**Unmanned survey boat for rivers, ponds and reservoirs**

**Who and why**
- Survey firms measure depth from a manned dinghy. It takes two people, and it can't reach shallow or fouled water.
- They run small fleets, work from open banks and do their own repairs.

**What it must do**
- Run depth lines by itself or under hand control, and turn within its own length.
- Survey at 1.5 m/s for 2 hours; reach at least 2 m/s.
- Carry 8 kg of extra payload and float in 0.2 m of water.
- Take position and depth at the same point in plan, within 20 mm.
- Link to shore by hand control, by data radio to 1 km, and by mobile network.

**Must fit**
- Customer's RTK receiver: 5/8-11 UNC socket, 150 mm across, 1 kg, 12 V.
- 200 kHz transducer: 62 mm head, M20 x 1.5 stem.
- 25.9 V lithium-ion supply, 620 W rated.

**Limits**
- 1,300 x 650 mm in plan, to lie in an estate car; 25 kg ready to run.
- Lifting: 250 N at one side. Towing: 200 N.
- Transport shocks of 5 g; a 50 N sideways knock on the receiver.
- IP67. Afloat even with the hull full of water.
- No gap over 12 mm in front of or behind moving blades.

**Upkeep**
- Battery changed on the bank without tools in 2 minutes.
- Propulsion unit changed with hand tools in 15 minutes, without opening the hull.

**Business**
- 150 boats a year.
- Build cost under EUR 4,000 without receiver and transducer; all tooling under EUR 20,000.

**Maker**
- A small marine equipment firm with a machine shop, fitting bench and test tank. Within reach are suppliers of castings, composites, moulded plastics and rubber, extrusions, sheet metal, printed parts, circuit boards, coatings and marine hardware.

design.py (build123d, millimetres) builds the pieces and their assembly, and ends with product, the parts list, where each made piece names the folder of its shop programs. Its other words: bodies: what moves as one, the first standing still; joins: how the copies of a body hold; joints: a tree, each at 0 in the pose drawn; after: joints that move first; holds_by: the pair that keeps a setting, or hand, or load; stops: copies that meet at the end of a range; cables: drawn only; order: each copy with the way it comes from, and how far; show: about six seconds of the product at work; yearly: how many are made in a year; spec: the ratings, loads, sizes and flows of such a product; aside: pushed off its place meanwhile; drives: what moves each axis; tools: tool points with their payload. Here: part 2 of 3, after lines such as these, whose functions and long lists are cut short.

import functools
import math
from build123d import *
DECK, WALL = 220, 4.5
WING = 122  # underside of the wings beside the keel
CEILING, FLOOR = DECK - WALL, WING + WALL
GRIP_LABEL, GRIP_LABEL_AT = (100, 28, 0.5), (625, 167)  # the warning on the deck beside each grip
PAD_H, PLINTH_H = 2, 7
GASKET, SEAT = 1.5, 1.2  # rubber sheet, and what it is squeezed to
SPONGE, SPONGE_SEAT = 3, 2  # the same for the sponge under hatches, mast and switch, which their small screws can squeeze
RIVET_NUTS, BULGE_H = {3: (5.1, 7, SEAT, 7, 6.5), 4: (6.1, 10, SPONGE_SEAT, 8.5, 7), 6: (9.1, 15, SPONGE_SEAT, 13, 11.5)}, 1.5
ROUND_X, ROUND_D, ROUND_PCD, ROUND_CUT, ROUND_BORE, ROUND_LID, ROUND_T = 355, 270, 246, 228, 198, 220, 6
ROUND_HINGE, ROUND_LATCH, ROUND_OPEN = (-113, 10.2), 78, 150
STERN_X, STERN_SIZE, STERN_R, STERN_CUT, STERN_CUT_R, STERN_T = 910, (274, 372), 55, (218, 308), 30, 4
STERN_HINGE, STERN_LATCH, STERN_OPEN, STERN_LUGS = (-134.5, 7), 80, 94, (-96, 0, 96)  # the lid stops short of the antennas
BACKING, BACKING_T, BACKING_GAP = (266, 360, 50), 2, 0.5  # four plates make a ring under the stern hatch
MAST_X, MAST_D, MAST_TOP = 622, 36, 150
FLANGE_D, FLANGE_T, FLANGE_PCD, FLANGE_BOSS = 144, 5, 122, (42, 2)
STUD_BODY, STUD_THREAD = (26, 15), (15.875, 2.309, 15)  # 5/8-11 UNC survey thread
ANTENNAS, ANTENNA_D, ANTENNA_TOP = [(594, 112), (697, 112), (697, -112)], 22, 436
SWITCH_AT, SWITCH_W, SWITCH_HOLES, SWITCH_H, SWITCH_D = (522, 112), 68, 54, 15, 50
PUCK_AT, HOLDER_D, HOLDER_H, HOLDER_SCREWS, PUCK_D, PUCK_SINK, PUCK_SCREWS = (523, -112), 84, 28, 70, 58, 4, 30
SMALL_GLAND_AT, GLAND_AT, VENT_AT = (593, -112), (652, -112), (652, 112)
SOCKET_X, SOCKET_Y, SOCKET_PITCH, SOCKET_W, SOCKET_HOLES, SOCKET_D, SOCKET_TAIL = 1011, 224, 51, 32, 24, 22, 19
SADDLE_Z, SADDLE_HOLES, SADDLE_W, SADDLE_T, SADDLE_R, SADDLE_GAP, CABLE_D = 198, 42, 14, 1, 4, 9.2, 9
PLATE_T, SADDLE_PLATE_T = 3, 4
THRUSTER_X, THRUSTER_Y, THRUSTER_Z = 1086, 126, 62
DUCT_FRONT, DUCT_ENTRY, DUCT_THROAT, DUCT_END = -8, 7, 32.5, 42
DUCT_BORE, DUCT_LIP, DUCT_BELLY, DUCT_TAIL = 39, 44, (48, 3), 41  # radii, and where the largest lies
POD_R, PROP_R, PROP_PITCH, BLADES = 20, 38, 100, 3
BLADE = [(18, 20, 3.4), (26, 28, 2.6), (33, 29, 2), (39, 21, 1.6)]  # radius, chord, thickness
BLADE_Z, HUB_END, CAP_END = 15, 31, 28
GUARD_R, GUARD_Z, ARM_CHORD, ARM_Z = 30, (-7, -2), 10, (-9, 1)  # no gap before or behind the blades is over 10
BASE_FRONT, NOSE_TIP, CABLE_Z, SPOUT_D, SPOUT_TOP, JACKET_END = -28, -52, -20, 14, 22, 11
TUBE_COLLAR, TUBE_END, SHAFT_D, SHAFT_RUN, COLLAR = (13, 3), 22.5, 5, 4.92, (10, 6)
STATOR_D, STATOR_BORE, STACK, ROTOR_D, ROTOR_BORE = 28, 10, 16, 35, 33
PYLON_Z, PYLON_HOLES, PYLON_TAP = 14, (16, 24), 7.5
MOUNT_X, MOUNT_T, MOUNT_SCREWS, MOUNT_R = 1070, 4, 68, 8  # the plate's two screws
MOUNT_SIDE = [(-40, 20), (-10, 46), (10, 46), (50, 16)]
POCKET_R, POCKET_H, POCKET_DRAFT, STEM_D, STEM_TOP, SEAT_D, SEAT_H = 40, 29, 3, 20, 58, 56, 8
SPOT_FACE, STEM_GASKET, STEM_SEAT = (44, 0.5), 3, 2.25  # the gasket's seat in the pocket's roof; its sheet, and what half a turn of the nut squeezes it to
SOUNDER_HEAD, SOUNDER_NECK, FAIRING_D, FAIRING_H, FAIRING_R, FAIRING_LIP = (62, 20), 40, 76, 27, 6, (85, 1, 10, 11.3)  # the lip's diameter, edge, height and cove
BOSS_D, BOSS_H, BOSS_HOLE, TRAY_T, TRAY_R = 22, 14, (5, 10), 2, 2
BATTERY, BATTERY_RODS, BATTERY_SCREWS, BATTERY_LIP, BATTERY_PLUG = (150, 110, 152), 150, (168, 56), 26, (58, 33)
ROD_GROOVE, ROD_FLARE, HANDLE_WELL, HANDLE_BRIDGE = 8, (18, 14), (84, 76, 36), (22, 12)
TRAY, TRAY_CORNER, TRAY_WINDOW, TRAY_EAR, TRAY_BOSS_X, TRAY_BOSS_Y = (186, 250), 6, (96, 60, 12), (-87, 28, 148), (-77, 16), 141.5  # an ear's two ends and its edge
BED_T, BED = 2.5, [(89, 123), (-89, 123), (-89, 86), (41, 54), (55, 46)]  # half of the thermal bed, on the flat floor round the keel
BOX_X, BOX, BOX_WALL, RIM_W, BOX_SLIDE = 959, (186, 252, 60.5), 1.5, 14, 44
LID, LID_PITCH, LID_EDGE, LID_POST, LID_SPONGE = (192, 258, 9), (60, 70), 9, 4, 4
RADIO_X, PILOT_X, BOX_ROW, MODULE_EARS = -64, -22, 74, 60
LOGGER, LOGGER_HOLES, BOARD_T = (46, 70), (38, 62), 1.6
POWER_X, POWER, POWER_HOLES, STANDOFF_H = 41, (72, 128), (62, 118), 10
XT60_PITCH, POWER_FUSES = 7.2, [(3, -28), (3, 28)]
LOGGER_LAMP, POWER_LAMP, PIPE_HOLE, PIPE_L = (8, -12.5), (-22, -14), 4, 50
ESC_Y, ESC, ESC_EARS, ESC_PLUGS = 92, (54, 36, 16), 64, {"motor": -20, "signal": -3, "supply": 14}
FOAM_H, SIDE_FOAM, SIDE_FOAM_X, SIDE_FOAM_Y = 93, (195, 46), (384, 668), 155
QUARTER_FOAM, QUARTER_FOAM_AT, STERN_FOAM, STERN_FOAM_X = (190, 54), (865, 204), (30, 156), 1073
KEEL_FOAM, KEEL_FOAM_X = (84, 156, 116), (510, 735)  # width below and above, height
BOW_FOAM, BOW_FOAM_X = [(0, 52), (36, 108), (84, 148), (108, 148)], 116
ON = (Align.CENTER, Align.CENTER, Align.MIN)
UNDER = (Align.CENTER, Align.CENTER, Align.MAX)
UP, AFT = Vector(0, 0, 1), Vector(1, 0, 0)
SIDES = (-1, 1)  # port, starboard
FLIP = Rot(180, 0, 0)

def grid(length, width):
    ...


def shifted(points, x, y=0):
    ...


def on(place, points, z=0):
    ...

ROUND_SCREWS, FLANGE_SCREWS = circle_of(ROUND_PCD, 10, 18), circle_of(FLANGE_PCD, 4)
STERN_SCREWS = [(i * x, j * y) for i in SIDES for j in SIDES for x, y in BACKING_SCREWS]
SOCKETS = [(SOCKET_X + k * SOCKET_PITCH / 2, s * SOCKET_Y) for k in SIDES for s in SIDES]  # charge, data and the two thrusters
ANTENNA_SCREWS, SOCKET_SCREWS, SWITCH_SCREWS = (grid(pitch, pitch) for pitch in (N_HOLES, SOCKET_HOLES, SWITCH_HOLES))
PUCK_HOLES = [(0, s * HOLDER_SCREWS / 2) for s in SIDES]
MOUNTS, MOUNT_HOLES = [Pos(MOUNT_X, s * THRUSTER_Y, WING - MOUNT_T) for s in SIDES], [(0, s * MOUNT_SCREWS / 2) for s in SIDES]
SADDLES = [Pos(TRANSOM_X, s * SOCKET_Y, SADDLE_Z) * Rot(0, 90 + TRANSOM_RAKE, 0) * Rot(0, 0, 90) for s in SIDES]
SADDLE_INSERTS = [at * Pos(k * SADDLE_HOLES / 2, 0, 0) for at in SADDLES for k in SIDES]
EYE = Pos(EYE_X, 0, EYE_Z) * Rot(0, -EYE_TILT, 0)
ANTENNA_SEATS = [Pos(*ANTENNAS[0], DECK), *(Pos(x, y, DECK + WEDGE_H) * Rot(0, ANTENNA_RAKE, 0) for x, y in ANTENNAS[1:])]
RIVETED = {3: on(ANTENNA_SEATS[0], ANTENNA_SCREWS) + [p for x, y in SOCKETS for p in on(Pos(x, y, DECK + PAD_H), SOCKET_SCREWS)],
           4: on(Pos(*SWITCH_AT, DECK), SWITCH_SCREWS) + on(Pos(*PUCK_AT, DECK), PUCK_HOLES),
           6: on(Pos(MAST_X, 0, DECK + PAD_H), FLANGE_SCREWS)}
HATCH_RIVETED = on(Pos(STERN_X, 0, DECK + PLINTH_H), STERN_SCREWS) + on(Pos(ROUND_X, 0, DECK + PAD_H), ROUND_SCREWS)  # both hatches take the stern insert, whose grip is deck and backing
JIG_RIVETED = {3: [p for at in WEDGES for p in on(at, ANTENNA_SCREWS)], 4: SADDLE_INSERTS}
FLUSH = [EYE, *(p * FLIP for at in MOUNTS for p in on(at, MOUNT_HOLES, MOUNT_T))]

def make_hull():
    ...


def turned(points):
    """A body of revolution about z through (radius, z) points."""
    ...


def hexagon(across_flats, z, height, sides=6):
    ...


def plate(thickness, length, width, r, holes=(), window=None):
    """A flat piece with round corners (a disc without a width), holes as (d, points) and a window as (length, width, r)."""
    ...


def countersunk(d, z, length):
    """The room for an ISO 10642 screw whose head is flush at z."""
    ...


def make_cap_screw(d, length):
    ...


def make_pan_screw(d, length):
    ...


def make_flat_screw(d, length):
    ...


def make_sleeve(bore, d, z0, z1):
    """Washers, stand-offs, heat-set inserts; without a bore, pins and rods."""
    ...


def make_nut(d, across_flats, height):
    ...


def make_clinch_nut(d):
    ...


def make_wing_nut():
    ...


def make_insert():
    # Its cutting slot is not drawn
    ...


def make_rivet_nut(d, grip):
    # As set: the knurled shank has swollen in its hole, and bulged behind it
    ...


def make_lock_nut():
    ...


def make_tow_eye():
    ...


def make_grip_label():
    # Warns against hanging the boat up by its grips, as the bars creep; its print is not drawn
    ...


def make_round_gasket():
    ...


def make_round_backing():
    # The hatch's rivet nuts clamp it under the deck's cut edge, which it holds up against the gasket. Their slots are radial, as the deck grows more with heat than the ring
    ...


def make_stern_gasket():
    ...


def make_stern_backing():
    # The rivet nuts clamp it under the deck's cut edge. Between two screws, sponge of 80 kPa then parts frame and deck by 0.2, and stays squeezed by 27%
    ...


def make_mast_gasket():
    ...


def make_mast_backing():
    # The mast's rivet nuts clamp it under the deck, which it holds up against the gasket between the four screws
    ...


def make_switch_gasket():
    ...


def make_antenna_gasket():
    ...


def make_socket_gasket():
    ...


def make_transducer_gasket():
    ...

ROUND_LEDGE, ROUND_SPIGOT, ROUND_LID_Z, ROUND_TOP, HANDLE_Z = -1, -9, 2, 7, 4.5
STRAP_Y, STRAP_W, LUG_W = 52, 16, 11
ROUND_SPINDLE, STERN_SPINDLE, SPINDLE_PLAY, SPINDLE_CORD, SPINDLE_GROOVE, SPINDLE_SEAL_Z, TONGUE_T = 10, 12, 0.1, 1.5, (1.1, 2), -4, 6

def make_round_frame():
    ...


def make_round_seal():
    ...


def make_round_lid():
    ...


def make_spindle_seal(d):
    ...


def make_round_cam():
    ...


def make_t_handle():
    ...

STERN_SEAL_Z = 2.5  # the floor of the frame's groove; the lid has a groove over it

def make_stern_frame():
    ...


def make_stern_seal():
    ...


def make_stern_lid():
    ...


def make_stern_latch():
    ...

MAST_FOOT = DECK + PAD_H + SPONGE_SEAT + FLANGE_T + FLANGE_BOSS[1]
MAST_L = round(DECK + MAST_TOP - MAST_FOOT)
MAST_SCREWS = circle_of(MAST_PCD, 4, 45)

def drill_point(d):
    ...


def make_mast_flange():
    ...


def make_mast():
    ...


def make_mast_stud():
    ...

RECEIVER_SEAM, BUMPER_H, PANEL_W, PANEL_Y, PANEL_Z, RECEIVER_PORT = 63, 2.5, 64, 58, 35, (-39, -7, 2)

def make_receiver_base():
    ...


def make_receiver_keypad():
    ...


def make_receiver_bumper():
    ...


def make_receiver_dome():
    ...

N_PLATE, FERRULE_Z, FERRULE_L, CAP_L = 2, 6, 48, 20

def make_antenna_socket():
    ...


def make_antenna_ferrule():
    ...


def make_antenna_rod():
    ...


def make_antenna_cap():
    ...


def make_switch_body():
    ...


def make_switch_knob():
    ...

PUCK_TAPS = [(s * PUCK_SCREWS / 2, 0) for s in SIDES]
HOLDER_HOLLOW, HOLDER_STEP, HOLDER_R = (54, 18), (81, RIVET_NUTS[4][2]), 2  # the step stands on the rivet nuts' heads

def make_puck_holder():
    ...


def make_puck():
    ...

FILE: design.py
def make_gland(thread, across_flats, cable):
    flange, nut = hexagon(across_flats, 0, 3), hexagon(across_flats - 3, 4, thread / 2 - 1)
    body = turned([(cable / 2, -13), (thread / 2, -13), (thread / 2, thread / 2 + 3), (across_flats / 2 - 1.5, thread / 2 + 3), (cable / 2 + 1.5, thread / 2 + 6), (cable / 2, thread / 2 + 6)])
    with BuildPart() as gland:
        add([flange, nut, body])
        Cylinder(cable / 2, 40, mode=Mode.SUBTRACT)
    return gland.part


def make_vent():
    flange, body = hexagon(17, 0, 3), turned([(3, -13), (6, -13), (6, 4), (8, 4), (8, 7), (6, 8.5), (0, 8.5), (0, 6), (3, 6)])
    with BuildPart() as vent:
        add([flange, body])
    return vent.part


SOCKET_PLATE, SOCKET_NOSE, COUPLING_Z, PLUG_H = 2.5, 13, 5.2, 34
# Each circuit has its own count of contacts and its own angle between the two keys, under 180, so that a plug enters one way round and no other socket
MOTOR_KEYING, CHARGE_KEYING, DATA_KEYING, SOCKET_BORE, SOCKET_FLOOR, KEY = (3, 90), (2, 150), (7, 120), 17, 5, (2.4, 2)


def make_socket(poles, key_angle):
    flange = plate(SOCKET_PLATE, SOCKET_W, SOCKET_W, 3, [(3.2, SOCKET_SCREWS)])
    with BuildPart() as socket:
        add(flange)
        Cylinder(SOCKET_D / 2, SOCKET_NOSE, align=ON)
        Cylinder(SOCKET_TAIL / 2, 18, align=UNDER)
        with BuildSketch(Plane.XY.offset(SOCKET_FLOOR)):
            Circle(SOCKET_BORE / 2)
            with Locations(*(Rot(0, 0, a) * Pos(SOCKET_BORE / 2, 0) for a in (0, key_angle))):
                Rectangle(*KEY, mode=Mode.SUBTRACT)
        extrude(amount=SOCKET_NOSE, mode=Mode.SUBTRACT)
        with Locations((0, 0, SOCKET_FLOOR)), PolarLocations(4.5, poles):
            Hole(1.25 if poles < 4 else 0.75, 8)
    return socket.part


def knurled_ring(height):
    """The coupling ring of a cap or plug, with its finger ribs."""
    with BuildPart() as ring:
        with BuildSketch():
            Circle(13)
            with PolarLocations(13.2, 24):
                Circle(0.7, mode=Mode.SUBTRACT)
        extrude(amount=height)
        Cylinder(SOCKET_D / 2, SOCKET_NOSE - COUPLING_Z, align=ON, mode=Mode.SUBTRACT)
    return ring.part


def make_socket_cap():
    ring, grip = knurled_ring(9), hexagon(27, 5, 5, 8)
    with BuildPart() as cap:
        add([ring, grip])
        Cylinder(2.5, 12.5, align=ON)
        Cylinder(SOCKET_D / 2, SOCKET_NOSE - COUPLING_Z, align=ON, mode=Mode.SUBTRACT)
    return cap.part


def make_thruster_plug():
    # The coupling ring turns on the keyed body; they are drawn as one
    ring, nut, way = knurled_ring(9), hexagon(24, 23, 6), CABLE_D / 2 + 0.2
    body = turned([(0, 9), (12.4, 9), (10.5, 11), (10, 29), (9, 32), (7.5, PLUG_H), (way + 1.3, PLUG_H), (way, PLUG_H - 6), (way, 14), (0, 14)])
    with BuildPart() as plug:
        add(nut)
        Cylinder(8, PLUG_H, align=ON, mode=Mode.SUBTRACT)
        add([ring, body])
        with BuildSketch(Plane.XY.offset(9)):
            Circle(SOCKET_BORE / 2 - 0.2)
            with Locations(*(Rot(0, 0, a) * Pos(SOCKET_BORE / 2, 0) for a in (0, MOTOR_KEYING[1]))):
                Rectangle(*(size + 0.4 for size in KEY), mode=Mode.SUBTRACT)
        extrude(amount=-8.5)
    return plug.part


SADDLE_L, SADDLE_H = SADDLE_HOLES + 12, CABLE_D - 0.8  # it pinches the cable's jacket against its plate


def make_saddle_plate():
    # Lies on the rivet nuts' heads, and keeps the cable off the transom's edge
    return plate(SADDLE_PLATE_T, SADDLE_L, SADDLE_W, 3, [(4.5, [(s * SADDLE_HOLES / 2, 0) for s in SIDES])])


def make_cable_saddle():
    t, half = SADDLE_T, SADDLE_GAP / 2
    with BuildPart() as saddle:
        with BuildSketch(Plane.XZ):
            Polygon((-SADDLE_L / 2, 0), (-half, 0), (-half, SADDLE_H), (half, SADDLE_H), (half, 0), (SADDLE_L / 2, 0), (SADDLE_L / 2, t), (half + t, t), (half + t, SADDLE_H + t), (-half - t, SADDLE_H + t), (-half - t, t), (-SADDLE_L / 2, t), align=None)
            for z, r in ((0, 2 * t), (t, t), (SADDLE_H, SADDLE_R), (SADDLE_H + t, SADDLE_R + t)):
                fillet([v for v in vertices() if abs(v.Y - z) < 0.01 and abs(abs(v.X) - half - t * (z in (t, SADDLE_H + t))) < 0.01], r)
        extrude(amount=SADDLE_W / 2, both=True)
        fillet([e for e in edges().filter_by(Axis.Z) if abs(e.center().X) > SADDLE_L / 2 - 0.1], 3)
        with GridLocations(SADDLE_HOLES, 1, 2, 1):
            Cylinder(2.25, 4 * t, mode=Mode.SUBTRACT)
    return saddle.part


# Thruster: a stock unit with a flooded motor

SPOUT = Pos(0, SPOUT_TOP, CABLE_Z) * Rot(-90, 0, 0)
PYLON_TOP = WING - MOUNT_T - THRUSTER_Z
PYLON = [Pos(x, PYLON_TOP, PYLON_Z + z) * Rot(-90, 0, 0) for x, z in grid(*PYLON_HOLES)]
PLATE_SCREWS = shifted(grid(*PYLON_HOLES[::-1]), THRUSTER_X + PYLON_Z - MOUNT_X)


def nozzle():
    """The duct's ring, a foil in section."""
    with BuildPart() as ring:
        with BuildSketch(Plane.XZ):
            with BuildLine():
                Spline((DUCT_BORE, DUCT_ENTRY), (DUCT_LIP, DUCT_FRONT), tangents=((0, -1), (1, 0)), tangent_scalars=(1, 0.5))
                Spline((DUCT_LIP, DUCT_FRONT), DUCT_BELLY, tangents=((1, 0), (0, 1)), tangent_scalars=(0.5, 1))
                TangentArc(DUCT_BELLY, (DUCT_TAIL, DUCT_END), tangent=(0, 1))
                Polyline((DUCT_TAIL, DUCT_END), (DUCT_BORE, DUCT_END), (DUCT_BORE, DUCT_ENTRY))
            make_face()
        revolve(axis=Axis.Z)
    return ring.part


def make_duct():
    ring, guard, (across, along) = nozzle(), make_sleeve(2 * GUARD_R - 2, 2 * GUARD_R + 2, DUCT_THROAT, DUCT_THROAT + 6), PYLON_HOLES
    with BuildPart() as duct:
        add(ring)
        with BuildSketch(Plane((0, PYLON_TOP, PYLON_Z), x_dir=(1, 0, 0), z_dir=(0, -1, 0))):
            RectangleRounded(across + 8, along + 8, 4)
        extrude(amount=PYLON_TOP - DUCT_TAIL)
        with Locations(*PYLON):
            Cylinder(1.5, PYLON_TAP, align=UNDER, mode=Mode.SUBTRACT)
        # Tail cone on four vanes, with a guard ring
        with BuildSketch(Plane.XY.offset(DUCT_THROAT)):
            with PolarLocations((POD_R + DUCT_BORE) / 2 - 0.5, 4, 45):
                Rectangle(DUCT_BORE - POD_R + 3, 2.5)
        extrude(amount=DUCT_END - DUCT_THROAT - 0.5, taper=2)
        add(guard)
        for wall, mode in ((0, Mode.ADD), (2.5, Mode.SUBTRACT)):
            with BuildSketch(Plane.XZ):
                with BuildLine():
                    start, tip = (POD_R - wall, DUCT_THROAT), (0, 68 - 1.3 * wall)
                    Polyline(tip, (0, DUCT_THROAT), start)
                    Spline(start, (POD_R - wall - 4, 50 - 0.4 * wall), tip, tangents=((-0.04, 1), (-1, 0.7)))
                make_face()
            revolve(axis=Axis.Z, mode=mode)
    return duct.part


def make_stator_base():
    # The two bushes in its bearing tube and the cable's potted splice are not drawn
    (collar, seat), bore, ring = TUBE_COLLAR, SHAFT_D / 2, nozzle()
    with BuildPart() as arm:
        for r, z, thick in zip((POD_R - 2, DUCT_LIP), ARM_Z, (4.4, 3.6)):
            with BuildSketch(Plane.YZ.offset(r)):
                with Locations((0, z)):
                    Ellipse(thick / 2, ARM_CHORD / 2)
        loft()
    # The step under the propeller's skirt makes a winding gap that keeps out sand and line
    hub = turned([(bore, BASE_FRONT), (POD_R, BASE_FRONT), (POD_R, -2.8), (POD_R - 1.7, -2.8), (POD_R - 1.7, 0), (collar / 2, 0), (collar / 2, seat), (STATOR_BORE / 2, seat), (STATOR_BORE / 2, TUBE_END), (bore, TUBE_END)])
    guard = make_sleeve(2 * GUARD_R - 2, 2 * GUARD_R + 2, *GUARD_Z)
    with BuildPart() as base:
        add(hub)
        with PolarLocations(0, 4, 45):
            add(arm.part)
        add(ring, mode=Mode.SUBTRACT)
        add(guard)  # against weed and fingers
        with Locations(SPOUT):
            Cylinder(SPOUT_D / 2, SPOUT_TOP - JACKET_END, align=UNDER)
            Cylinder(CABLE_D / 2, SPOUT_TOP - JACKET_END, align=UNDER, mode=Mode.SUBTRACT)
        with Locations((0, JACKET_END)):  # the way of the three wires to the windings
            Cylinder(2, -CABLE_Z, align=UNDER, mode=Mode.SUBTRACT)
    return base.part


def make_nose_cone():
    with BuildPart() as nose:
        for wall, mode in ((0, Mode.ADD), (2.5, Mode.SUBTRACT)):
            with BuildSketch(Plane.XZ):
                with BuildLine():
                    Polyline((0, NOSE_TIP + wall), (0, BASE_FRONT), (POD_R - wall, BASE_FRONT))
                    Spline((POD_R - wall, BASE_FRONT), (0.7 * (POD_R - wall), NOSE_TIP + 7 + 0.7 * wall), (0, NOSE_TIP + wall), tangents=((0, -1), (-1, 0)))
                make_face()
            revolve(axis=Axis.Z, mode=mode)
    return nose.part


def make_stator():
    with BuildPart() as stator:
        with BuildSketch():
            Circle(STATOR_D / 2)
            Circle(STATOR_D / 2 - 1.2, mode=Mode.SUBTRACT)
            with PolarLocations(STATOR_D / 2, 9, 110):
                Rectangle(4, 1.8, mode=Mode.SUBTRACT)
            with PolarLocations(10, 9, 90):
                Rectangle(7, 2.6)
            Circle(7)
            Circle(STATOR_BORE / 2, mode=Mode.SUBTRACT)
        extrude(amount=STACK)
        with PolarLocations(10.1, 9, 90), Locations((0, 0, STACK / 2)):
            Box(4.6, 5.4, STACK + 5)  # windings
    return stator.part


def make_rotor():
    # Its cap bears ahead thrust on the bearing tube's end, and the collar astern thrust on the base; can, cap, shaft and collar are drawn as one
    (collar, width), run, front, back = COLLAR, SHAFT_RUN / 2, BASE_FRONT - 0.2, TUBE_END + 0.1
    can = turned([(0, front - width), (collar / 2, front - width), (collar / 2, front), (run, front), (run, back), (ROTOR_BORE / 2, back), (ROTOR_BORE / 2, 1), (ROTOR_D / 2, 1), (ROTOR_D / 2, CAP_END), (0, CAP_END)])
    with BuildPart() as rotor:
        with BuildSketch(Plane.XY.offset(TUBE_COLLAR[1])):
            Circle(ROTOR_BORE / 2)
            Circle(STATOR_D / 2 + 0.5, mode=Mode.SUBTRACT)
            with PolarLocations(ROTOR_BORE / 2, 12):
                Rectangle(6, 1.5, mode=Mode.SUBTRACT)
        extrude(amount=STACK)  # magnets
        add(can)
    return rotor.part


def make_starboard_propeller():
    bore = ROTOR_D / 2
    hub = turned([(0, CAP_END), (bore, CAP_END), (bore, 1.5), (bore + 0.4, 1), (POD_R - 1.1, 1), (POD_R - 1.1, -1.6), (POD_R, -1.6), (POD_R, HUB_END - 1), (POD_R - 1, HUB_END), (0, HUB_END)])
    with BuildPart() as blade:
        for r, chord, thick in BLADE:
            with BuildSketch(Plane.YZ.offset(r)):
                with Locations((0, BLADE_Z)):
                    Ellipse(chord / 2, thick / 2, rotation=math.degrees(math.atan(PROP_PITCH / (2 * math.pi * r))))
        loft()
        Cylinder(PROP_R, HUB_END, align=ON, mode=Mode.INTERSECT)
    with BuildPart() as propeller:
        add(hub)
        with PolarLocations(0, BLADES, 30):
            add(blade.part)
    return propeller.part


def make_port_propeller():
    other_hand = make_starboard_propeller()
    with BuildPart() as propeller:
        add(other_hand)
        mirror(about=Plane.XZ, mode=Mode.REPLACE)
    return propeller.part


def mount_outline():
    with BuildSketch() as outline:
        Polygon(*((x, -y) for x, y in MOUNT_SIDE), *MOUNT_SIDE[::-1], align=None)
        fillet(vertices(), MOUNT_R)
        with Locations(*MOUNT_HOLES):
            Circle(3.3, mode=Mode.SUBTRACT)
    return outline.sketch


def make_thruster_plate():
    # Its nose bears on the wing ahead of the screws, against the moment of the thrust
    outline, sink = mount_outline(), countersunk(3, MOUNT_T, MOUNT_T)
    with BuildPart() as part:
        extrude(outline, amount=MOUNT_T, dir=UP)
        with Locations(*PLATE_SCREWS):
            add(sink, mode=Mode.SUBTRACT)
    return part.part


# Inside the hull

ROOF_SEAT = POCKET_H + SPOT_FACE[1]


def make_transducer():
    # Its face lies flush with the keel's sole, so that no air stands under it
    (head, height), neck, seat = SOUNDER_HEAD, SOUNDER_NECK / 2, ROOF_SEAT - STEM_SEAT
    body = turned([(0, 0), (head / 2, 0), (head / 2, height), (neck, height), (neck, seat - 0.5), (neck - 0.5, seat), (STEM_D / 2, seat), (STEM_D / 2, STEM_TOP - 1), (STEM_D / 2 - 1, STEM_TOP), (0, STEM_TOP)])
    with BuildPart() as transducer:
        add(body)
        with GridLocations(1, head - 8, 1, 2):  # for a pin spanner, beside the beam
            Cylinder(2, 4, align=ON, mode=Mode.SUBTRACT)
    return transducer.part


def make_transducer_fairing():
    # Fills the pocket round the transducer. It stays 2 short of the roof, so the nut alone sets the gasket's squeeze, 25% at 4 N m, and can take it up
    r, (lip, edge, rise, cove), (head, height) = FAIRING_D / 2, FAIRING_LIP, SOUNDER_HEAD
    bore, neck = head / 2 + 0.2, SOUNDER_NECK / 2 + 0.5
    with BuildPart() as fairing:
        with BuildSketch(Plane.XZ):
            with BuildLine():
                Polyline((r - FAIRING_R, FAIRING_H), (neck, FAIRING_H), (neck, height), (bore, height), (bore, 0.5), (bore + 0.5, 0), (lip / 2, 0), (lip / 2, edge))
                RadiusArc((lip / 2, edge), (r, rise), cove)
                Line((r, rise), (r, FAIRING_H - FAIRING_R))
                RadiusArc((r, FAIRING_H - FAIRING_R), (r - FAIRING_R, FAIRING_H), -FAIRING_R)
            make_face()
        revolve(axis=Axis.Z)
    return fairing.part


def make_transducer_bedding():
    # Butyl that stays soft: it beds the fairing, and is a second seal round the gasket
    inner, neck, outer, spot_r, shoulder = STEM_D / 2 + 8.5, SOUNDER_NECK / 2, FAIRING_D / 2 - FAIRING_R, SPOT_FACE[0] / 2, ROOF_SEAT - STEM_SEAT
    return turned([(inner, shoulder), (neck, shoulder), (neck, FAIRING_H), (outer, FAIRING_H), (outer, POCKET_H), (spot_r, POCKET_H), (spot_r, ROOF_SEAT), (inner, ROOF_SEAT)])


SEAT_PROFILE = [(STEM_D / 2 + 0.25, 0), (SEAT_D / 2, 0), (SEAT_D / 2, SEAT_H - 4), (SEAT_D / 2 - 8, SEAT_H), (STEM_D / 2 + 0.25, SEAT_H)]


def make_transducer_seat():
    return turned(SEAT_PROFILE)


def make_tray_boss():
    r, (d, depth) = BOSS_D / 2, BOSS_HOLE
    return turned([(0, 0), (r, 0), (r, BOSS_H - 1), (r - 1, BOSS_H), (d / 2, BOSS_H), (d / 2, BOSS_H - depth), (0, BOSS_H - depth - drill_point(d))])


# By sum, 10.6 litres of foam keep the boat afloat when it is full of water, but only without payload: with it, at least 9 litres more are needed

def make_bow_float():
    with BuildPart() as block:
        with BuildSketch():
            Polygon(*((x, -y) for x, y in BOW_FOAM), *BOW_FOAM[::-1], align=None)
        extrude(amount=FOAM_H)
    return block.part


def make_side_float():
    with BuildPart() as block:
        Box(*SIDE_FOAM, FOAM_H)
    return block.part


def make_quarter_float():
    with BuildPart() as block:
        Box(*QUARTER_FOAM, FOAM_H)
    return block.part


def make_stern_float():
    with BuildPart() as block:
        Box(*STERN_FOAM, FOAM_H)
    return block.part


KEEL_SECTION = [(s * width / 2, z) for s, width, z in ((-1, KEEL_FOAM[0], 0), (1, KEEL_FOAM[0], 0), (1, *KEEL_FOAM[1:]), (-1, *KEEL_FOAM[1:]))]


def make_keel_float():
    with BuildPart() as block:
        with BuildSketch(Plane.YZ):
            Polygon(*KEEL_SECTION, align=None)
        extrude(amount=FOAM_H / 2, both=True)
    return block.part


RODS, BATTERY_FEET = [(s * BATTERY_RODS / 2, 0) for s in SIDES], grid(*BATTERY_SCREWS)
BATTERY_TRAY = (BATTERY_SCREWS[0] + 22, BATTERY[1] + 1, BATTERY[0] - 24, BATTERY_SCREWS[1] + 22)  # length, width between the lips, lip length, width of the ends
BATTERY_TRAY_HOLES = [(4.5, BATTERY_FEET), (8.7, RODS), (44, [(-30, 0), (30, 0)])]


def make_battery_tray():
    length, width, lip, end = BATTERY_TRAY
    flat = width / 2 - TRAY_R
    with BuildPart() as tray:
        with BuildSketch(Plane.YZ):
            for grown, mode in ((TRAY_T, Mode.ADD), (0, Mode.SUBTRACT)):
                with Locations((0, TRAY_T - grown)):
                    RectangleRounded(width + 2 * grown, 2 * BATTERY_LIP, TRAY_R + grown, align=(Align.CENTER, Align.MIN), mode=mode)
            Rectangle(2 * width, 2 * BATTERY_LIP, mode=Mode.INTERSECT)
        extrude(amount=lip / 2, both=True)
        with BuildSketch():
            half = [(lip / 2, -flat), (length / 2, -end / 2), (length / 2, end / 2), (lip / 2, flat)]
            Polygon(*half, *((-x, -y) for x, y in half), align=None)
        extrude(amount=TRAY_T)
        for d, points in BATTERY_TRAY_HOLES:
            with Locations(*points):
                Cylinder(d / 2, 3 * TRAY_T, mode=Mode.SUBTRACT)
    return tray.part


def make_battery_bar():
    return plate(PLATE_T, BATTERY_RODS + 22, 24, 6, [(6.6, RODS)])


FUSE_AT = Pos(BATTERY_PLUG[0], -BATTERY_PLUG[1], -14) * Rot(0, 0, 90)


def make_battery():
    (mouth, flare), (length, width, depth) = ROD_FLARE, HANDLE_WELL
    with BuildPart() as battery:
        Box(*BATTERY, align=ON)
        fillet(edges().filter_by(Axis.Z), 8)
        chamfer(edges().group_by(Axis.Z)[0] + edges().group_by(Axis.Z)[-1], 2)
        with Locations(*RODS):  # grooves that slide down the rods; their mouths catch them from 6 aside
            Cylinder(ROD_GROOVE / 2, BATTERY[2], align=ON, mode=Mode.SUBTRACT)
            Cone(mouth / 2, ROD_GROOVE / 2, flare, align=ON, mode=Mode.SUBTRACT)
        # The handle bridges a well, over the centre of mass
        with BuildSketch(Plane.XY.offset(BATTERY[2])):
            RectangleRounded(length, width, 10)
        extrude(amount=-depth, mode=Mode.SUBTRACT)
        with BuildSketch(Plane.YZ):
            with Locations((0, BATTERY[2])):
                RectangleRounded(*HANDLE_BRIDGE, 4, align=(Align.CENTER, Align.MAX))
        extrude(amount=length / 2, both=True)
        with Locations((*BATTERY_PLUG, BATTERY[2])):
            Box(12.2, 22.2, 10, align=UNDER, mode=Mode.SUBTRACT)
        with Locations(Pos(0, 0, BATTERY[2]) * FUSE_AT):
            Box(29.4, 9.1, 14, align=ON, mode=Mode.SUBTRACT)
    return battery.part


def make_battery_rod():
    return turned([(0, -175), (2.4, -175), (3, -174.4), (3, -1), (2, 0), (0, 0)])


PROBE_X, PROBE_TAB = 17, 1.5


def make_leak_probe():
    # Hangs from a screw of the battery tray, with its contacts 2 above the lowest floor
    with BuildPart() as probe:
        with BuildSketch():
            with Locations((7.5, 0)):
                RectangleRounded(27, 12, 3)
            Circle(2.25, mode=Mode.SUBTRACT)
        extrude(amount=PROBE_TAB)
        with Locations((PROBE_X, 0, 0)):
            Box(6, 8, BOSS_H + TRAY_T - 2, align=UNDER)
    return probe.part


def make_battery_plug():
    with BuildPart() as plug:
        Box(22, 28, 18, align=ON)
        fillet(edges().group_by(Axis.Z)[-1], 2)
        Box(12, 22, 10, align=UNDER)
        chamfer(edges().group_by(Axis.Z)[0], 1)
    return plug.part


def make_main_fuse():
    with BuildPart() as fuse:
        Box(29.2, 8.9, 26, align=ON)
    return fuse.part


# The way of the heat: controllers and modules lie in thermal paste on the box's floor, the floor on the tray, and the tray on a cast bed on the wings' wet skin.
# Through bed and skin, 0.024 m2 at 75 W/m2K pass 1.8 W/K: 27 W at rated thrust leave the tray 15 K, and the controllers 23 K, over the water
BOX_FEET = [(x, s * y) for x, y in ((-42, 40), (POWER_X, 69)) for s in SIDES]
TRAY_SCREWS = [(x, s * TRAY_BOSS_Y) for x in TRAY_BOSS_X for s in SIDES]
TRAY_RISE = BOSS_H - BED_T


def make_electronics_tray():
    # The heat-spreading plate; two ears step up onto the bosses
    t, (fore, aft, edge), wall = TRAY_T, TRAY_EAR, TRAY[1] / 2 + TRAY_R
    floor = plate(t, *TRAY, TRAY_CORNER, [(4.2, BOX_FEET)], TRAY_WINDOW)
    with BuildPart() as tray:
        with BuildSketch(Plane.YZ.offset(fore)):
            Polygon((wall - 2 * t, 0), (wall + t, 0), (wall + t, TRAY_RISE), (edge, TRAY_RISE), (edge, TRAY_RISE + t), (wall, TRAY_RISE + t), (wall, t), (wall - 2 * t, t), align=None)
            for corner, r in (((wall + t, 0), TRAY_R + t), ((wall, t), TRAY_R), ((wall + t, TRAY_RISE), TRAY_R), ((wall, TRAY_RISE + t), TRAY_R + t)):
                fillet(vertices().sort_by_distance(corner)[0], r)
        extrude(amount=aft - fore)
        fillet(edges().filter_by(Axis.Z).group_by(Axis.Y)[-1], TRAY_CORNER)
        mirror(about=Plane.XZ)
        add(floor)
        with Locations(*((x, y, TRAY_RISE) for x, y in TRAY_SCREWS)):
            Cylinder(2.25, t, align=ON, mode=Mode.SUBTRACT)
    return tray.part


def make_thermal_bed():
    # Cures between the floor and the waxed tray, so it takes up the skin's waves without pressing, and the tray lifts off
    with BuildPart() as bed:
        with BuildSketch():
            Polygon(*BED, *((x, -y) for x, y in BED[::-1]), align=None)
            with Locations(*BOX_FEET):
                Circle(3.5, mode=Mode.SUBTRACT)
        extrude(amount=BED_T)
    return bed.part


MODULES = {"Control receiver": (RADIO_X, -BOX_ROW), "Cellular modem": (RADIO_X, 0), "Network radio": (RADIO_X, BOX_ROW), "Autopilot": (PILOT_X, -BOX_ROW), "Sounder module": (PILOT_X, BOX_ROW)}
EAR_STUDS = [(x, y + s * MODULE_EARS / 2) for x, y in MODULES.values() for s in SIDES] + [(POWER_X + k * ESC_EARS / 2, s * ESC_Y) for s in SIDES for k in SIDES]
BOARD_SCREWS = shifted(grid(*LOGGER_HOLES), PILOT_X) + shifted(grid(*POWER_HOLES), POWER_X)
LID_SCREWS = grid(LID_PITCH[0], BOX[1] - 2 * LID_EDGE) + [at for k in (1, 3) for at in grid(BOX[0] - 2 * LID_EDGE, k * LID_PITCH[1])]
LAMPS = shifted([LOGGER_LAMP], PILOT_X) + shifted([POWER_LAMP], POWER_X)
LID_HOLES = [(3.4, LID_SCREWS), (PIPE_HOLE, [(x, -y) for x, y in LAMPS])]  # the lid is drawn upside down
BOX_FLOOR_HOLES = [(3, EAR_STUDS), (4.2, BOARD_SCREWS), (3.4, BOX_FEET)]
PLUG_TOP, COAX_PLUG, EAR_T = 17, (0, -4), 2

# Every lead ends in a plug on the box's fore wall, which faces an open bay 58 wide under the hatch.
# Sealed connectors by their thread: the diameter of flange and ring, the nose, tail and plug's lengths, the nut across flats and its height
SMA = 6.35
CONNECTORS = {24: (29, 12, 14, 56, 28, 4), 20: (25, 12, 14, 52, 24, 4), 12: (15, 10, 12, 46, 15, 3), SMA: (9, 9, 9, 20, 8, 2)}
CONNECTOR_FLANGE, CONNECTOR_FLATS, CONNECTOR_PLAY = 2, 0.9, 0.2  # the flats, as a part of the thread, clock a socket in the wall
# Each circuit's thread, poles, angle between the two keys, and cable
CIRCUITS = {"power": (24, 2, 120, 13), "motor": (20, 3, 90, 6.5), "puck": (12, 8, 60, 3), "leak": (12, 2, 100, 3), "receiver": (12, 4, 140, 4.5), "sounder": (12, 3, 160, 4), "data": (12, 4, 120, 3.5), "coax": (SMA, 1, 0, 4)}
LARGE_Z, SIGNAL_Z, COAX_Z = 40, 35, 52
WALL_SOCKETS = {"port": ("motor", -104, LARGE_Z), "starboard": ("motor", 104, LARGE_Z), "power": ("power", 22, LARGE_Z),
                **{name: (name, y, SIGNAL_Z) for name, y in (("puck", -64), ("leak", -41), ("receiver", -18), ("sounder", 53), ("data", 76))},
                **{name: ("coax", y, COAX_Z) for name, y in (("Cellular modem", -4), ("Network radio", 65), ("Control receiver", -78))}}
WALL_AT = {name: Pos(-BOX[0] / 2, y, z) * Rot(0, -90, 0) for name, (_, y, z) in WALL_SOCKETS.items()}
WALL_THREAD = {name: CIRCUITS[circuit][0] for name, (circuit, *_) in WALL_SOCKETS.items()}

def two_flats(d, play=0):
    with BuildSketch() as outline:
        Circle((d + play) / 2)
        Rectangle(2 * d, CONNECTOR_FLATS * d + play, mode=Mode.INTERSECT)
    return outline.sketch


def keyed_bore(circuit, play=0):
    """The section of a socket's bore; with play, that of its plug's insert."""
    d, poles, key_angle, _ = CIRCUITS[circuit]
    with BuildSketch() as outline:
        Circle(0.36 * d - play)
        if poles > 1:
            with Locations(*(Rot(0, 0, a) * Pos(0.36 * d, 0) for a in (0, key_angle))):
                Rectangle(0.12 * d + 2 * play, 0.1 * d + 2 * play, mode=Mode.SUBTRACT)
    return outline.sketch


def make_box_socket(circuit):
    # The seal under its flange is not drawn
    d, poles, *_ = CIRCUITS[circuit]
    (flange, nose, tail, *_), flats, bore = CONNECTORS[d], two_flats(d), keyed_bore(circuit)
    with BuildPart() as socket:
        extrude(flats, amount=tail, dir=-UP)
        Cylinder(flange / 2, CONNECTOR_FLANGE, align=ON)
        Cylinder(d / 2, nose, align=ON)
        with BuildSketch(Plane.XY.offset(2 * CONNECTOR_FLANGE)):
            add(bore)
        extrude(amount=nose, mode=Mode.SUBTRACT)
        with Locations((0, 0, 2 * CONNECTOR_FLANGE)), PolarLocations(0.2 * d * (poles > 1), poles):
            Hole(d / 12 if poles < 4 else 0.5, 6)
    return socket.part


def make_box_plug(circuit):
    # The coupling ring turns on the keyed body; they are drawn as one
    d, *_, cable = CIRCUITS[circuit]
    (ring, nose, _, length, *_), insert = CONNECTORS[d], keyed_bore(circuit, CONNECTOR_PLAY)
    depth, r, way = nose - CONNECTOR_FLANGE, d / 2 + 0.3, cable / 2 + 0.1
    body = turned([(0, depth), (d / 2, depth), (d / 2, 0), (ring / 2 - 0.4, 0), (ring / 2, 0.4), (ring / 2, depth + 3), (r, depth + 4), (r, length - 3), (way + 0.8, length), (way, length), (way, length - 6), (0, length - 6)])
    with BuildPart() as plug:
        add(body)
        with BuildSketch(Plane.XY.offset(depth)):
            add(insert)
        extrude(amount=CONNECTOR_FLANGE + 0.5 - depth)
    return plug.part


def make_socket_nut(d):
    return make_nut(d, *CONNECTORS[d][-2:])


def folded_pan(length, width, height):
    """A floor with four walls bent up from it."""
    bend = 2 * BOX_WALL
    with BuildPart() as pan:
        for plane, span, run in ((Plane.XZ, length, width), (Plane.YZ, width, length)):
            with BuildSketch(plane):
                with Locations((0, height)):
                    RectangleRounded(span, 2 * height, bend)
                    RectangleRounded(span - 2 * BOX_WALL, 2 * height - 2 * BOX_WALL, BOX_WALL, mode=Mode.SUBTRACT)
                Rectangle(span, 2 * height, mode=Mode.INTERSECT)
            extrude(amount=run / 2 - bend, both=True)
    return pan.part


def make_electronics_box():
    # Holds all the boards and modules. Sealed corners and sockets, flush studs, blind stand-offs and a gasket on a rim all round keep out drips and bilge water
    pan, cuts = folded_pan(*BOX), {name: two_flats(d, CONNECTOR_PLAY) for name, d in WALL_THREAD.items()}
    with BuildPart() as box:
        add(pan)
        for d, points in BOX_FLOOR_HOLES:
            with Locations(*points):
                Cylinder(d / 2, 3 * BOX_WALL, mode=Mode.SUBTRACT)
        for name, at in WALL_AT.items():
            with BuildSketch(at):
                add(cuts[name])
            extrude(amount=-BOX_WALL, mode=Mode.SUBTRACT)
    return box.part


RIM_WINDOW = (BOX[0] - 2 * RIM_W, BOX[1] - 2 * RIM_W, 3)


def make_box_rim():
    # The gasket's unbroken seat. It laps half the walls' edge, and is welded in that step all round
    return plate(BOX_WALL, BOX[0] - BOX_WALL, BOX[1] - BOX_WALL, 3, [(4.2, LID_SCREWS)], RIM_WINDOW)


def make_corner_bead():
    bend, t = 2 * BOX_WALL, BOX_WALL
    with BuildPart() as bead:
        with BuildSketch():
            Polygon((0, 0), (bend, 0), (bend, t), (t, bend), (0, bend), align=None)
        extrude(amount=BOX[2])
        with BuildSketch(Plane.XY.offset(bend)):
            Polygon((t, t), (-5, t), (t, -5), align=None)
        extrude(amount=BOX[2] - bend)
    return bead.part


def make_lid_gasket():
    # Self-adhesive; it lies wholly on the rim, and the posts pass through it
    return plate(LID_SPONGE, BOX[0] - 3 * BOX_WALL, BOX[1] - 3 * BOX_WALL, 2, [(4.2, LID_SCREWS)], RIM_WINDOW)


def make_box_lid():
    pan = folded_pan(*LID)
    with BuildPart() as lid:
        add(pan)
        for d, points in LID_HOLES:
            with Locations(*points):
                Cylinder(d / 2, 3 * BOX_WALL, mode=Mode.SUBTRACT)
    return lid.part


def make_light_pipe():
    # Shows a board's lamp on the shut lid; its ribs and the seal under its head are drawn plain
    shank = PIPE_HOLE / 2 + 0.04
    return turned([(0, -PIPE_L), (1.5, -PIPE_L), (1.5, -5), (shank, -3), (shank, 0), (3, 0), (3, 0.8), (1.5, 1.6), (0, 1.6)])


def make_standoff():
    return turned([(0, 0), (2.1, 0), (2.1, STANDOFF_H), (1.5, STANDOFF_H), (1.5, 2), (0, 2)])


def cased(length, width, height, ears, plugs):
    """A cased module, long in y, with two ears and its plugs on top."""
    foot = plate(EAR_T, 12, ears + 9, 4, [(3.4, [(0, s * ears / 2) for s in SIDES])])
    with BuildPart() as module:
        Box(length, width, height, align=ON)
        fillet(edges().filter_by(Axis.Z), 3)
        add(foot)
        with Locations(*((x, y, height) for x, y in plugs)):
            Box(6, 9, PLUG_TOP - height, align=ON)
    return module.part


AUTOPILOT_PLUGS = {"puck": (-14, -14), "receiver": (-14, 0), "leak": (-14, 14), "logger": (-2, 18), "port": (10, -14), "starboard": (10, -2), "5 V": (10, 12)}
SOUNDER_PLUGS, RADIO_PLUG = {"transducer": (-10, 14), "logger": (0, -12)}, (4, 14)


def make_autopilot():
    return cased(40, 50, 14, MODULE_EARS, AUTOPILOT_PLUGS.values())


def make_sounder_module():
    return cased(42, 50, 14, MODULE_EARS, SOUNDER_PLUGS.values())


def make_radio(length):
    return cased(length, 50, 13, MODULE_EARS, [RADIO_PLUG, COAX_PLUG])


def make_speed_controller():
    return cased(ESC[1], ESC[0], ESC[2] - 2, ESC_EARS, [(0, -x) for x in ESC_PLUGS.values()])


# The boards are drawn bare, and the leads end at their plugs' places

def make_power_board():
    return plate(BOARD_T, *POWER, 3, [(3.2, grid(*POWER_HOLES)), (2.4, POWER_FUSES)])


def make_logger_board():
    return plate(BOARD_T, *LOGGER, 2, [(3.2, grid(*LOGGER_HOLES))])


CLIP_Y, CLIP_Z = 14, 8


def make_cable_clip():
    with BuildPart() as clip:
        with BuildSketch(Plane.YZ):
            with Locations((-5, 0)):
                Rectangle(CLIP_Y + 5, 1.5, align=(Align.MIN, Align.MIN))
            with Locations((CLIP_Y, CLIP_Z)):
                Circle(CLIP_Z - 0.1)
                Circle(CLIP_Z - 1.3, mode=Mode.SUBTRACT)
        extrude(amount=5, both=True)
        Cylinder(2.25, 4, mode=Mode.SUBTRACT)
    return clip.part


# Places

ROUND = Pos(ROUND_X, 0, DECK + PAD_H + SPONGE_SEAT)
STERN = Pos(STERN_X, 0, DECK + PLINTH_H + SPONGE_SEAT)
FLANGE = Pos(MAST_X, 0, DECK + PAD_H + SPONGE_SEAT)
STUD = Pos(MAST_X, 0, MAST_FOOT + MAST_L)
RECEIVER = STUD * Pos(0, 0, STUD_BODY[1]) * Rot(0, 0, -10)
SWITCH = Pos(*SWITCH_AT, DECK + SPONGE_SEAT)
HOLDER = Pos(*PUCK_AT, DECK)
N_SOCKETS = [at * Pos(0, 0, SEAT) for at in ANTENNA_SEATS]
ON_RIVETS = Pos(0, 0, RIVET_NUTS[4][2])
ON_PLATE = ON_RIVETS * Pos(0, 0, SADDLE_PLATE_T)
STERN_SOCKETS = [Pos(x, y, DECK + PAD_H + SEAT) for x, y in SOCKETS]
DUCTS = [Plane((THRUSTER_X, s * THRUSTER_Y, THRUSTER_Z), x_dir=(0, 1, 0), z_dir=(1, 0, 0)).location for s in SIDES]
BOSSES = [Pos(x, y, WALL) for x, y in shifted(BATTERY_FEET, ROUND_X)] + [Pos(x, y, FLOOR) for x, y in shifted(TRAY_SCREWS, BOX_X)]
CRADLE = Pos(ROUND_X, 0, WALL + BOSS_H)
PACK_TOP = CRADLE * Pos(0, 0, TRAY_T + BATTERY[2])
PROBE = CRADLE * Pos(*BATTERY_FEET[2], TRAY_T)
SHELF = Pos(BOX_X, 0, FLOOR + BED_T)
CASE = SHELF * Pos(0, 0, TRAY_T)
POSTS, CASE_FLOOR = CASE * Pos(0, 0, STANDOFF_H), CASE * Pos(0, 0, BOX_WALL)
POWER_BOARD, LOGGER_BOARD = POSTS * Pos(POWER_X, 0, 0), POSTS * Pos(PILOT_X, 0, 0)
CORNERS = [CASE * Pos(i * (BOX[0] / 2 - 2 * BOX_WALL), j * (BOX[1] / 2 - 2 * BOX_WALL), 0) * Rot(0, 0, 90 * k) for k, (i, j) in enumerate(((1, 1), (-1, 1), (-1, -1), (1, -1)))]
RIM = CASE * Pos(0, 0, BOX[2])
LID_TOP, LID_GAP = RIM * Pos(0, 0, LID_POST + BOX_WALL), LID_POST - BOX_WALL  # the posts stop the lid with its gasket squeezed to this
CLIP = SHELF * Pos(*TRAY_SCREWS[0], TRAY_RISE + TRAY_T) * Rot(0, 0, 180)
SOCKETS_OF = {circuit: [CASE * WALL_AT[name] for name, (kind, *_) in WALL_SOCKETS.items() if kind == circuit] for circuit in CIRCUITS}
PLUGS_OF = {circuit: [at * Pos(0, 0, CONNECTOR_FLANGE) for at in places] for circuit, places in SOCKETS_OF.items()}
NUTS_OF = {d: [CASE * at * Pos(0, 0, -BOX_WALL) * FLIP for name, at in WALL_AT.items() if WALL_THREAD[name] == d] for d in CONNECTORS}
BACKINGS = [Pos(STERN_X, 0, CEILING + PLINTH_H - BACKING_T / 2) * turn * Pos(0, 0, -BACKING_T / 2) for turn in (Rot(0, 0, 180), Rot(0, 180, 0), FLIP, Location())]
SQUEEZED, SPONGE_SQUEEZED = Pos(0, 0, -(GASKET + SEAT) / 2), Pos(0, 0, -(SPONGE + SPONGE_SEAT) / 2)
WEDGED = (FLOOR + CEILING) / 2

if __name__ == "__main__":
    boss, side_float, quarter_float, keel_float = make_tray_boss(), make_side_float(), make_quarter_float(), make_keel_float()
    small_insert, deck_insert, stern_insert, large_insert = make_rivet_nut(3, WALL), make_rivet_nut(4, WALL), make_rivet_nut(4, WALL + BACKING_T), make_rivet_nut(6, WALL + BACKING_T)
    large_flush_insert, backing, saddle_plate, stud, lock_nut = make_insert(), make_stern_backing(), make_saddle_plate(), make_sleeve(0, 3, 0, 10), make_lock_nut()
    box_socket, box_plug, socket_nut = {c: make_box_socket(c) for c in CIRCUITS}, {c: make_box_plug(c) for c in CIRCUITS}, {d: make_socket_nut(d) for d in CONNECTORS}
    frame_screw, socket_screw, mast_screw, saddle_screw, floor_screw = make_flat_screw(4, 20), make_pan_screw(3, 14), make_cap_screw(6, 25), make_cap_screw(4, 20), make_pan_screw(3, 5)
    boss_insert, light_pipe, grip_label = make_sleeve(4, 5, -8, 0), make_light_pipe(), make_grip_label()
    foot_screw, flange_screw, pan_screw, short_screw = make_flat_screw(4, 16), make_cap_screw(6, 16), make_pan_screw(3, 12), make_pan_screw(3, 8)
    holder_screw, switch_screw, tray_screw, sealing_screw = make_flat_screw(4, 40), make_pan_screw(4, 25), make_pan_screw(4, 10), make_pan_screw(3, 8)
    washer, wave_washer, jam_nut, gland_nut, wing_nut = make_sleeve(6.4, 12, 0, 1.6), make_sleeve(6.4, 12, 0, 0.5), make_nut(6, 10, 3), make_nut(12, 18, 6), make_wing_nut()
    big_clinch, small_clinch, standoff, lid_post, rod = make_clinch_nut(6), make_clinch_nut(3), make_standoff(), make_sleeve(3, 4.2, 0, LID_POST), make_battery_rod()
    round_pin, saddle, esc, saddle_washer, bead = make_sleeve(0, 3, -13.5, 13.5), make_cable_saddle(), make_speed_controller(), make_sleeve(4.3, 9, 0, 0.8), make_corner_bead()
    n_socket, n_gasket, ferrule, antenna_rod, antenna_cap = make_antenna_socket(), make_antenna_gasket(), make_antenna_ferrule(), make_antenna_rod(), make_antenna_cap()
    socket, socket_gasket, socket_cap, plug = make_socket(*MOTOR_KEYING), make_socket_gasket(), make_socket_cap(), make_thruster_plug()
    duct, base, nose, stator, rotor, thruster_plate, plate_screw = make_duct(), make_stator_base(), make_nose_cone(), make_stator(), make_rotor(), make_thruster_plate(), make_flat_screw(3, 10)
    assembly = Compound(children=[
        Location() * make_hull(),  # Hull-1
        *[at * small_insert for at in RIVETED[3] + JIG_RIVETED[3]],  # Small insert
        *[at * deck_insert for at in RIVETED[4] + JIG_RIVETED[4]],  # Deck insert
        *[at * stern_insert for at in HATCH_RIVETED],  # Stern insert
        *[at * backing for at in BACKINGS],  # Stern backing
        Pos(ROUND_X, 0, CEILING + PAD_H - BACKING_T) * make_round_backing(),  # Round backing-1
        *[at * large_insert for at in RIVETED[6]],  # Large insert
        Pos(MAST_X, 0, CEILING + PAD_H - BACKING_T) * make_mast_backing(),  # Mast backing-1
        *[at * large_flush_insert for at in FLUSH],  # Large flush insert
        EYE * make_tow_eye(),  # Tow eye-1
        *[Pos(GRIP_LABEL_AT[0], s * GRIP_LABEL_AT[1], DECK) * grip_label for s in SIDES],  # Grip label
        Pos(BOW_FOAM_X, 0, WEDGED - FOAM_H / 2) * make_bow_float(),  # Bow float-1
        *[Pos(x, s * SIDE_FOAM_Y, WEDGED) * side_float for x in SIDE_FOAM_X for s in SIDES],  # Side float
        *[Pos(QUARTER_FOAM_AT[0], s * QUARTER_FOAM_AT[1], WEDGED) * quarter_float for s in SIDES],  # Quarter float
        Pos(STERN_FOAM_X, 0, WEDGED) * make_stern_float(),  # Stern float-1
        *[Pos(x, 0, WALL) * keel_float for x in KEEL_FOAM_X],  # Keel float
        *[at * boss for at in BOSSES],  # Tray boss
        *[at * Pos(0, 0, BOSS_H) * boss_insert for at in BOSSES],  # Boss insert
        ROUND * SPONGE_SQUEEZED * make_round_gasket(),  # Round gasket-1
        ROUND * make_round_frame(),  # Round frame-1
        ROUND * make_round_seal(),  # Round seal-1
        ROUND * make_round_lid(),  # Round lid-1
        *[ROUND * Pos(ROUND_HINGE[0], s * (STRAP_Y + LUG_W / 2), ROUND_HINGE[1]) * Rot(90, 0, 0) * round_pin for s in SIDES],  # Round hinge pin
        ROUND * Pos(ROUND_LATCH, 0, 0) * make_round_cam(),  # Round cam-1
        ROUND * Pos(ROUND_LATCH, 0, SPINDLE_SEAL_Z) * make_spindle_seal(ROUND_SPINDLE),  # Round O-ring-1
        ROUND * Pos(ROUND_LATCH, 0, HANDLE_Z) * make_t_handle(),  # T-handle-1
        STERN * SPONGE_SQUEEZED * make_stern_gasket(),  # Stern gasket-1
        STERN * make_stern_frame(),  # Stern frame-1
        STERN * Pos(0, 0, STERN_SEAL_Z) * make_stern_seal(),  # Stern seal-1
        STERN * make_stern_lid(),  # Stern lid-1
        STERN * Pos(STERN_LATCH, 0, 0) * make_stern_latch(),  # Stern latch-1
        STERN * Pos(STERN_LATCH, 0, SPINDLE_SEAL_Z) * make_spindle_seal(STERN_SPINDLE),  # Stern O-ring-1
        STERN * Pos(STERN_HINGE[0], 0, STERN_HINGE[1]) * Rot(90, 0, 0) * make_sleeve(0, 2.5, -130, 130),  # Stern hinge pin-1
        *[at * frame_screw for at in on(ROUND, ROUND_SCREWS, ROUND_T) + on(STERN, STERN_SCREWS, STERN_T)],  # Frame screw
        *[at * foot_screw for at in on(FLANGE * FLIP, MAST_SCREWS)],  # Flat screw M4
        FLANGE * SPONGE_SQUEEZED * make_mast_gasket(),  # Mast gasket-1
        FLANGE * make_mast_flange(),  # Mast flange-1
        Pos(MAST_X, 0, MAST_FOOT) * make_mast(),  # Mast-1
        STUD * make_mast_stud(),  # Mast stud-1
        *[at * washer for at in on(FLANGE, FLANGE_SCREWS, FLANGE_T)],  # Washer
        *[at * mast_screw for at in on(FLANGE, FLANGE_SCREWS, FLANGE_T + 1.6)],  # Mast screw
        RECEIVER * make_receiver_base(),  # Receiver base-1
        RECEIVER * Pos(0, 0, RECEIVER_SEAM) * make_receiver_bumper(),  # Receiver bumper-1
        RECEIVER * Pos(0, 0, RECEIVER_SEAM + BUMPER_H) * make_receiver_dome(),  # Receiver dome-1
        RECEIVER * Pos(0, 1 - PANEL_Y, PANEL_Z - 2) * Rot(90, 0, 0) * make_receiver_keypad(),  # Receiver keypad-1
        *[at * SQUEEZED * n_gasket for at in N_SOCKETS],  # Antenna gasket
        *[at * n_socket for at in N_SOCKETS],  # Antenna socket
        *[at * Pos(0, 0, FERRULE_Z) * ferrule for at in N_SOCKETS],  # Antenna ferrule
        *[at * Pos(0, 0, FERRULE_Z + FERRULE_L) * antenna_rod for at in N_SOCKETS],  # Antenna rod
        *[at * Pos(0, 0, ANTENNA_TOP - 2) * antenna_cap for at in N_SOCKETS[:2]],  # Antenna cap
        N_SOCKETS[2] * Pos(0, 0, ANTENNA_TOP - 2) * antenna_cap,  # Pale antenna cap-1
        *[at * SQUEEZED * socket_gasket for at in STERN_SOCKETS],  # Socket gasket
        STERN_SOCKETS[0] * make_socket(*CHARGE_KEYING),  # Charge socket-1
        STERN_SOCKETS[1] * make_socket(*DATA_KEYING),  # Data socket-1
        *[at * socket for at in STERN_SOCKETS[2:]],  # Stern socket
        *[at * Pos(0, 0, COUPLING_Z) * socket_cap for at in STERN_SOCKETS[:2]],  # Socket cap
        *[at * Pos(0, 0, COUPLING_Z) * plug for at in STERN_SOCKETS[2:]],  # Thruster plug
        *[p * socket_screw for at in N_SOCKETS for p in on(at, ANTENNA_SCREWS, N_PLATE)],  # Socket screw
        *[p * socket_screw for at in STERN_SOCKETS for p in on(at, SOCKET_SCREWS, SOCKET_PLATE)],  # Socket screw
        *[at * FLIP * pan_screw for at in on(HOLDER, PUCK_TAPS, HOLDER_HOLLOW[1])],  # Pan screw M3
        SWITCH * SPONGE_SQUEEZED * make_switch_gasket(),  # Switch gasket-1
        SWITCH * make_switch_body(),  # Switch body-1
        SWITCH * Pos(0, 0, SWITCH_H + 0.2) * make_switch_knob(),  # Switch knob-1
        *[at * switch_screw for at in on(SWITCH, SWITCH_SCREWS, SWITCH_H - 2.5)],  # Switch screw
        HOLDER * make_puck_holder(),  # Puck holder-1
        HOLDER * Pos(0, 0, HOLDER_H - PUCK_SINK) * make_puck(),  # Puck-1
        *[at * holder_screw for at in on(HOLDER, PUCK_HOLES, HOLDER_H)],  # Holder screw
        Pos(*SMALL_GLAND_AT, DECK) * make_gland(8, 12, 3.2),  # Small gland-1
        Pos(*SMALL_GLAND_AT, CEILING) * FLIP * make_nut(8, 13, 4),  # Small gland nut-1
        Pos(*GLAND_AT, DECK) * make_gland(12, 20, 5.2),  # Gland-1
        Pos(*VENT_AT, DECK) * make_vent(),  # Vent-1
        *[Pos(x, y, CEILING) * FLIP * gland_nut for x, y in (GLAND_AT, VENT_AT)],  # Gland nut
        *[at * ON_RIVETS * saddle_plate for at in SADDLES],  # Saddle plate
        *[at * ON_PLATE * saddle for at in SADDLES],  # Cable saddle
        *[at * ON_PLATE * Pos(0, 0, SADDLE_T) * saddle_washer for at in SADDLE_INSERTS],  # Saddle washer
        *[at * ON_PLATE * Pos(0, 0, SADDLE_T + 0.8) * saddle_screw for at in SADDLE_INSERTS],  # Saddle screw
        *[at * Pos(0, 0, PROBE_TAB * (k == 2)) * tray_screw for k, at in enumerate(on(CRADLE, BATTERY_FEET, TRAY_T))],  # Pan screw M4
        *[at * tray_screw for at in [CLIP * Pos(0, 0, 1.5), *on(SHELF, TRAY_SCREWS[1:], TRAY_RISE + TRAY_T)]],  # Pan screw M4
        *[at * duct for at in DUCTS],  # Duct
        *[at * base for at in DUCTS],  # Stator base
        *[at * nose for at in DUCTS],  # Nose cone
        *[at * Pos(0, 0, TUBE_COLLAR[1]) * stator for at in DUCTS],  # Stator
        *[at * rotor for at in DUCTS],  # Rotor
        DUCTS[0] * make_port_propeller(),  # Port propeller-1
        DUCTS[1] * make_starboard_propeller(),  # Starboard propeller-1
        *[at * thruster_plate for at in MOUNTS],  # Thruster plate
        *[p * plate_screw for at in MOUNTS for p in on(at, PLATE_SCREWS, MOUNT_T)],  # Plate screw
        *[p * FLIP * flange_screw for at in MOUNTS for p in on(at, MOUNT_HOLES)],  # Flange screw
        Pos(MAST_X, 0, ROOF_SEAT - (STEM_GASKET + STEM_SEAT) / 2) * make_transducer_gasket(),  # Transducer gasket-1
        Pos(MAST_X, 0, 0) * make_transducer_bedding(),  # Transducer bedding-1
        Pos(MAST_X, 0, 0) * make_transducer(),  # Transducer-1
        Pos(MAST_X, 0, 0) * make_transducer_fairing(),  # Transducer fairing-1
        Pos(MAST_X, 0, POCKET_H + WALL) * make_transducer_seat(),  # Transducer seat-1
        Pos(MAST_X, 0, POCKET_H + WALL + SEAT_H) * make_nut(STEM_D, 30, 10),  # Stem nut-1
        CRADLE * make_battery_tray(),  # Battery tray-1
        *[at * FLIP * big_clinch for at in on(CRADLE, RODS)],  # Clinch nut M6
        *[at * rod for at in on(CRADLE, RODS, 171)],  # Battery rod
        *[at * jam_nut for at in on(CRADLE, RODS, TRAY_T)],  # Jam nut
        PROBE * make_leak_probe(),  # Leak probe-1
        CRADLE * Pos(0, 0, TRAY_T) * make_battery(),  # Battery-1
        PACK_TOP * make_battery_bar(),  # Battery bar-1
        *[at * wave_washer for at in on(PACK_TOP, RODS, PLATE_T)],  # Wave washer
        *[at * wing_nut for at in on(PACK_TOP, RODS, PLATE_T + 0.5)],  # Wing nut
        PACK_TOP * Pos(*BATTERY_PLUG, 0) * make_battery_plug(),  # Battery plug-1
        PACK_TOP * FUSE_AT * make_main_fuse(),  # Main fuse-1
        Pos(BOX_X, 0, FLOOR) * make_thermal_bed(),  # Thermal bed-1
        SHELF * make_electronics_tray(),  # Electronics tray-1
        *[at * FLIP * small_clinch for at in on(SHELF, BOX_FEET)],  # Clinch nut M3
        CASE * make_electronics_box(),  # Electronics box-1
        RIM * make_box_rim(),  # Box rim-1
        *[at * bead for at in CORNERS],  # Corner bead
        *[at * standoff for at in on(CASE, BOARD_SCREWS)],  # Standoff
        *[at * stud for at in on(CASE, EAR_STUDS)],  # Stud
        *[at * lid_post for at in on(RIM, LID_SCREWS)],  # Lid post
        *[at * box_socket["power"] for at in SOCKETS_OF["power"]],  # Box power socket
        *[at * box_plug["power"] for at in PLUGS_OF["power"]],  # Box power plug
        *[at * box_socket["motor"] for at in SOCKETS_OF["motor"]],  # Box motor socket
        *[at * box_plug["motor"] for at in PLUGS_OF["motor"]],  # Box motor plug
        *[at * box_socket["puck"] for at in SOCKETS_OF["puck"]],  # Box puck socket
        *[at * box_plug["puck"] for at in PLUGS_OF["puck"]],  # Box puck plug
        *[at * box_socket["leak"] for at in SOCKETS_OF["leak"]],  # Box leak socket
        *[at * box_plug["leak"] for at in PLUGS_OF["leak"]],  # Box leak plug
        *[at * box_socket["receiver"] for at in SOCKETS_OF["receiver"]],  # Box receiver socket
        *[at * box_plug["receiver"] for at in PLUGS_OF["receiver"]],  # Box receiver plug
        *[at * box_socket["sounder"] for at in SOCKETS_OF["sounder"]],  # Box sounder socket
        *[at * box_plug["sounder"] for at in PLUGS_OF["sounder"]],  # Box sounder plug
        *[at * box_socket["data"] for at in SOCKETS_OF["data"]],  # Box data socket
        *[at * box_plug["data"] for at in PLUGS_OF["data"]],  # Box data plug
        *[at * box_socket["coax"] for at in SOCKETS_OF["coax"]],  # Box coax socket
        *[at * box_plug["coax"] for at in PLUGS_OF["coax"]],  # Box coax plug
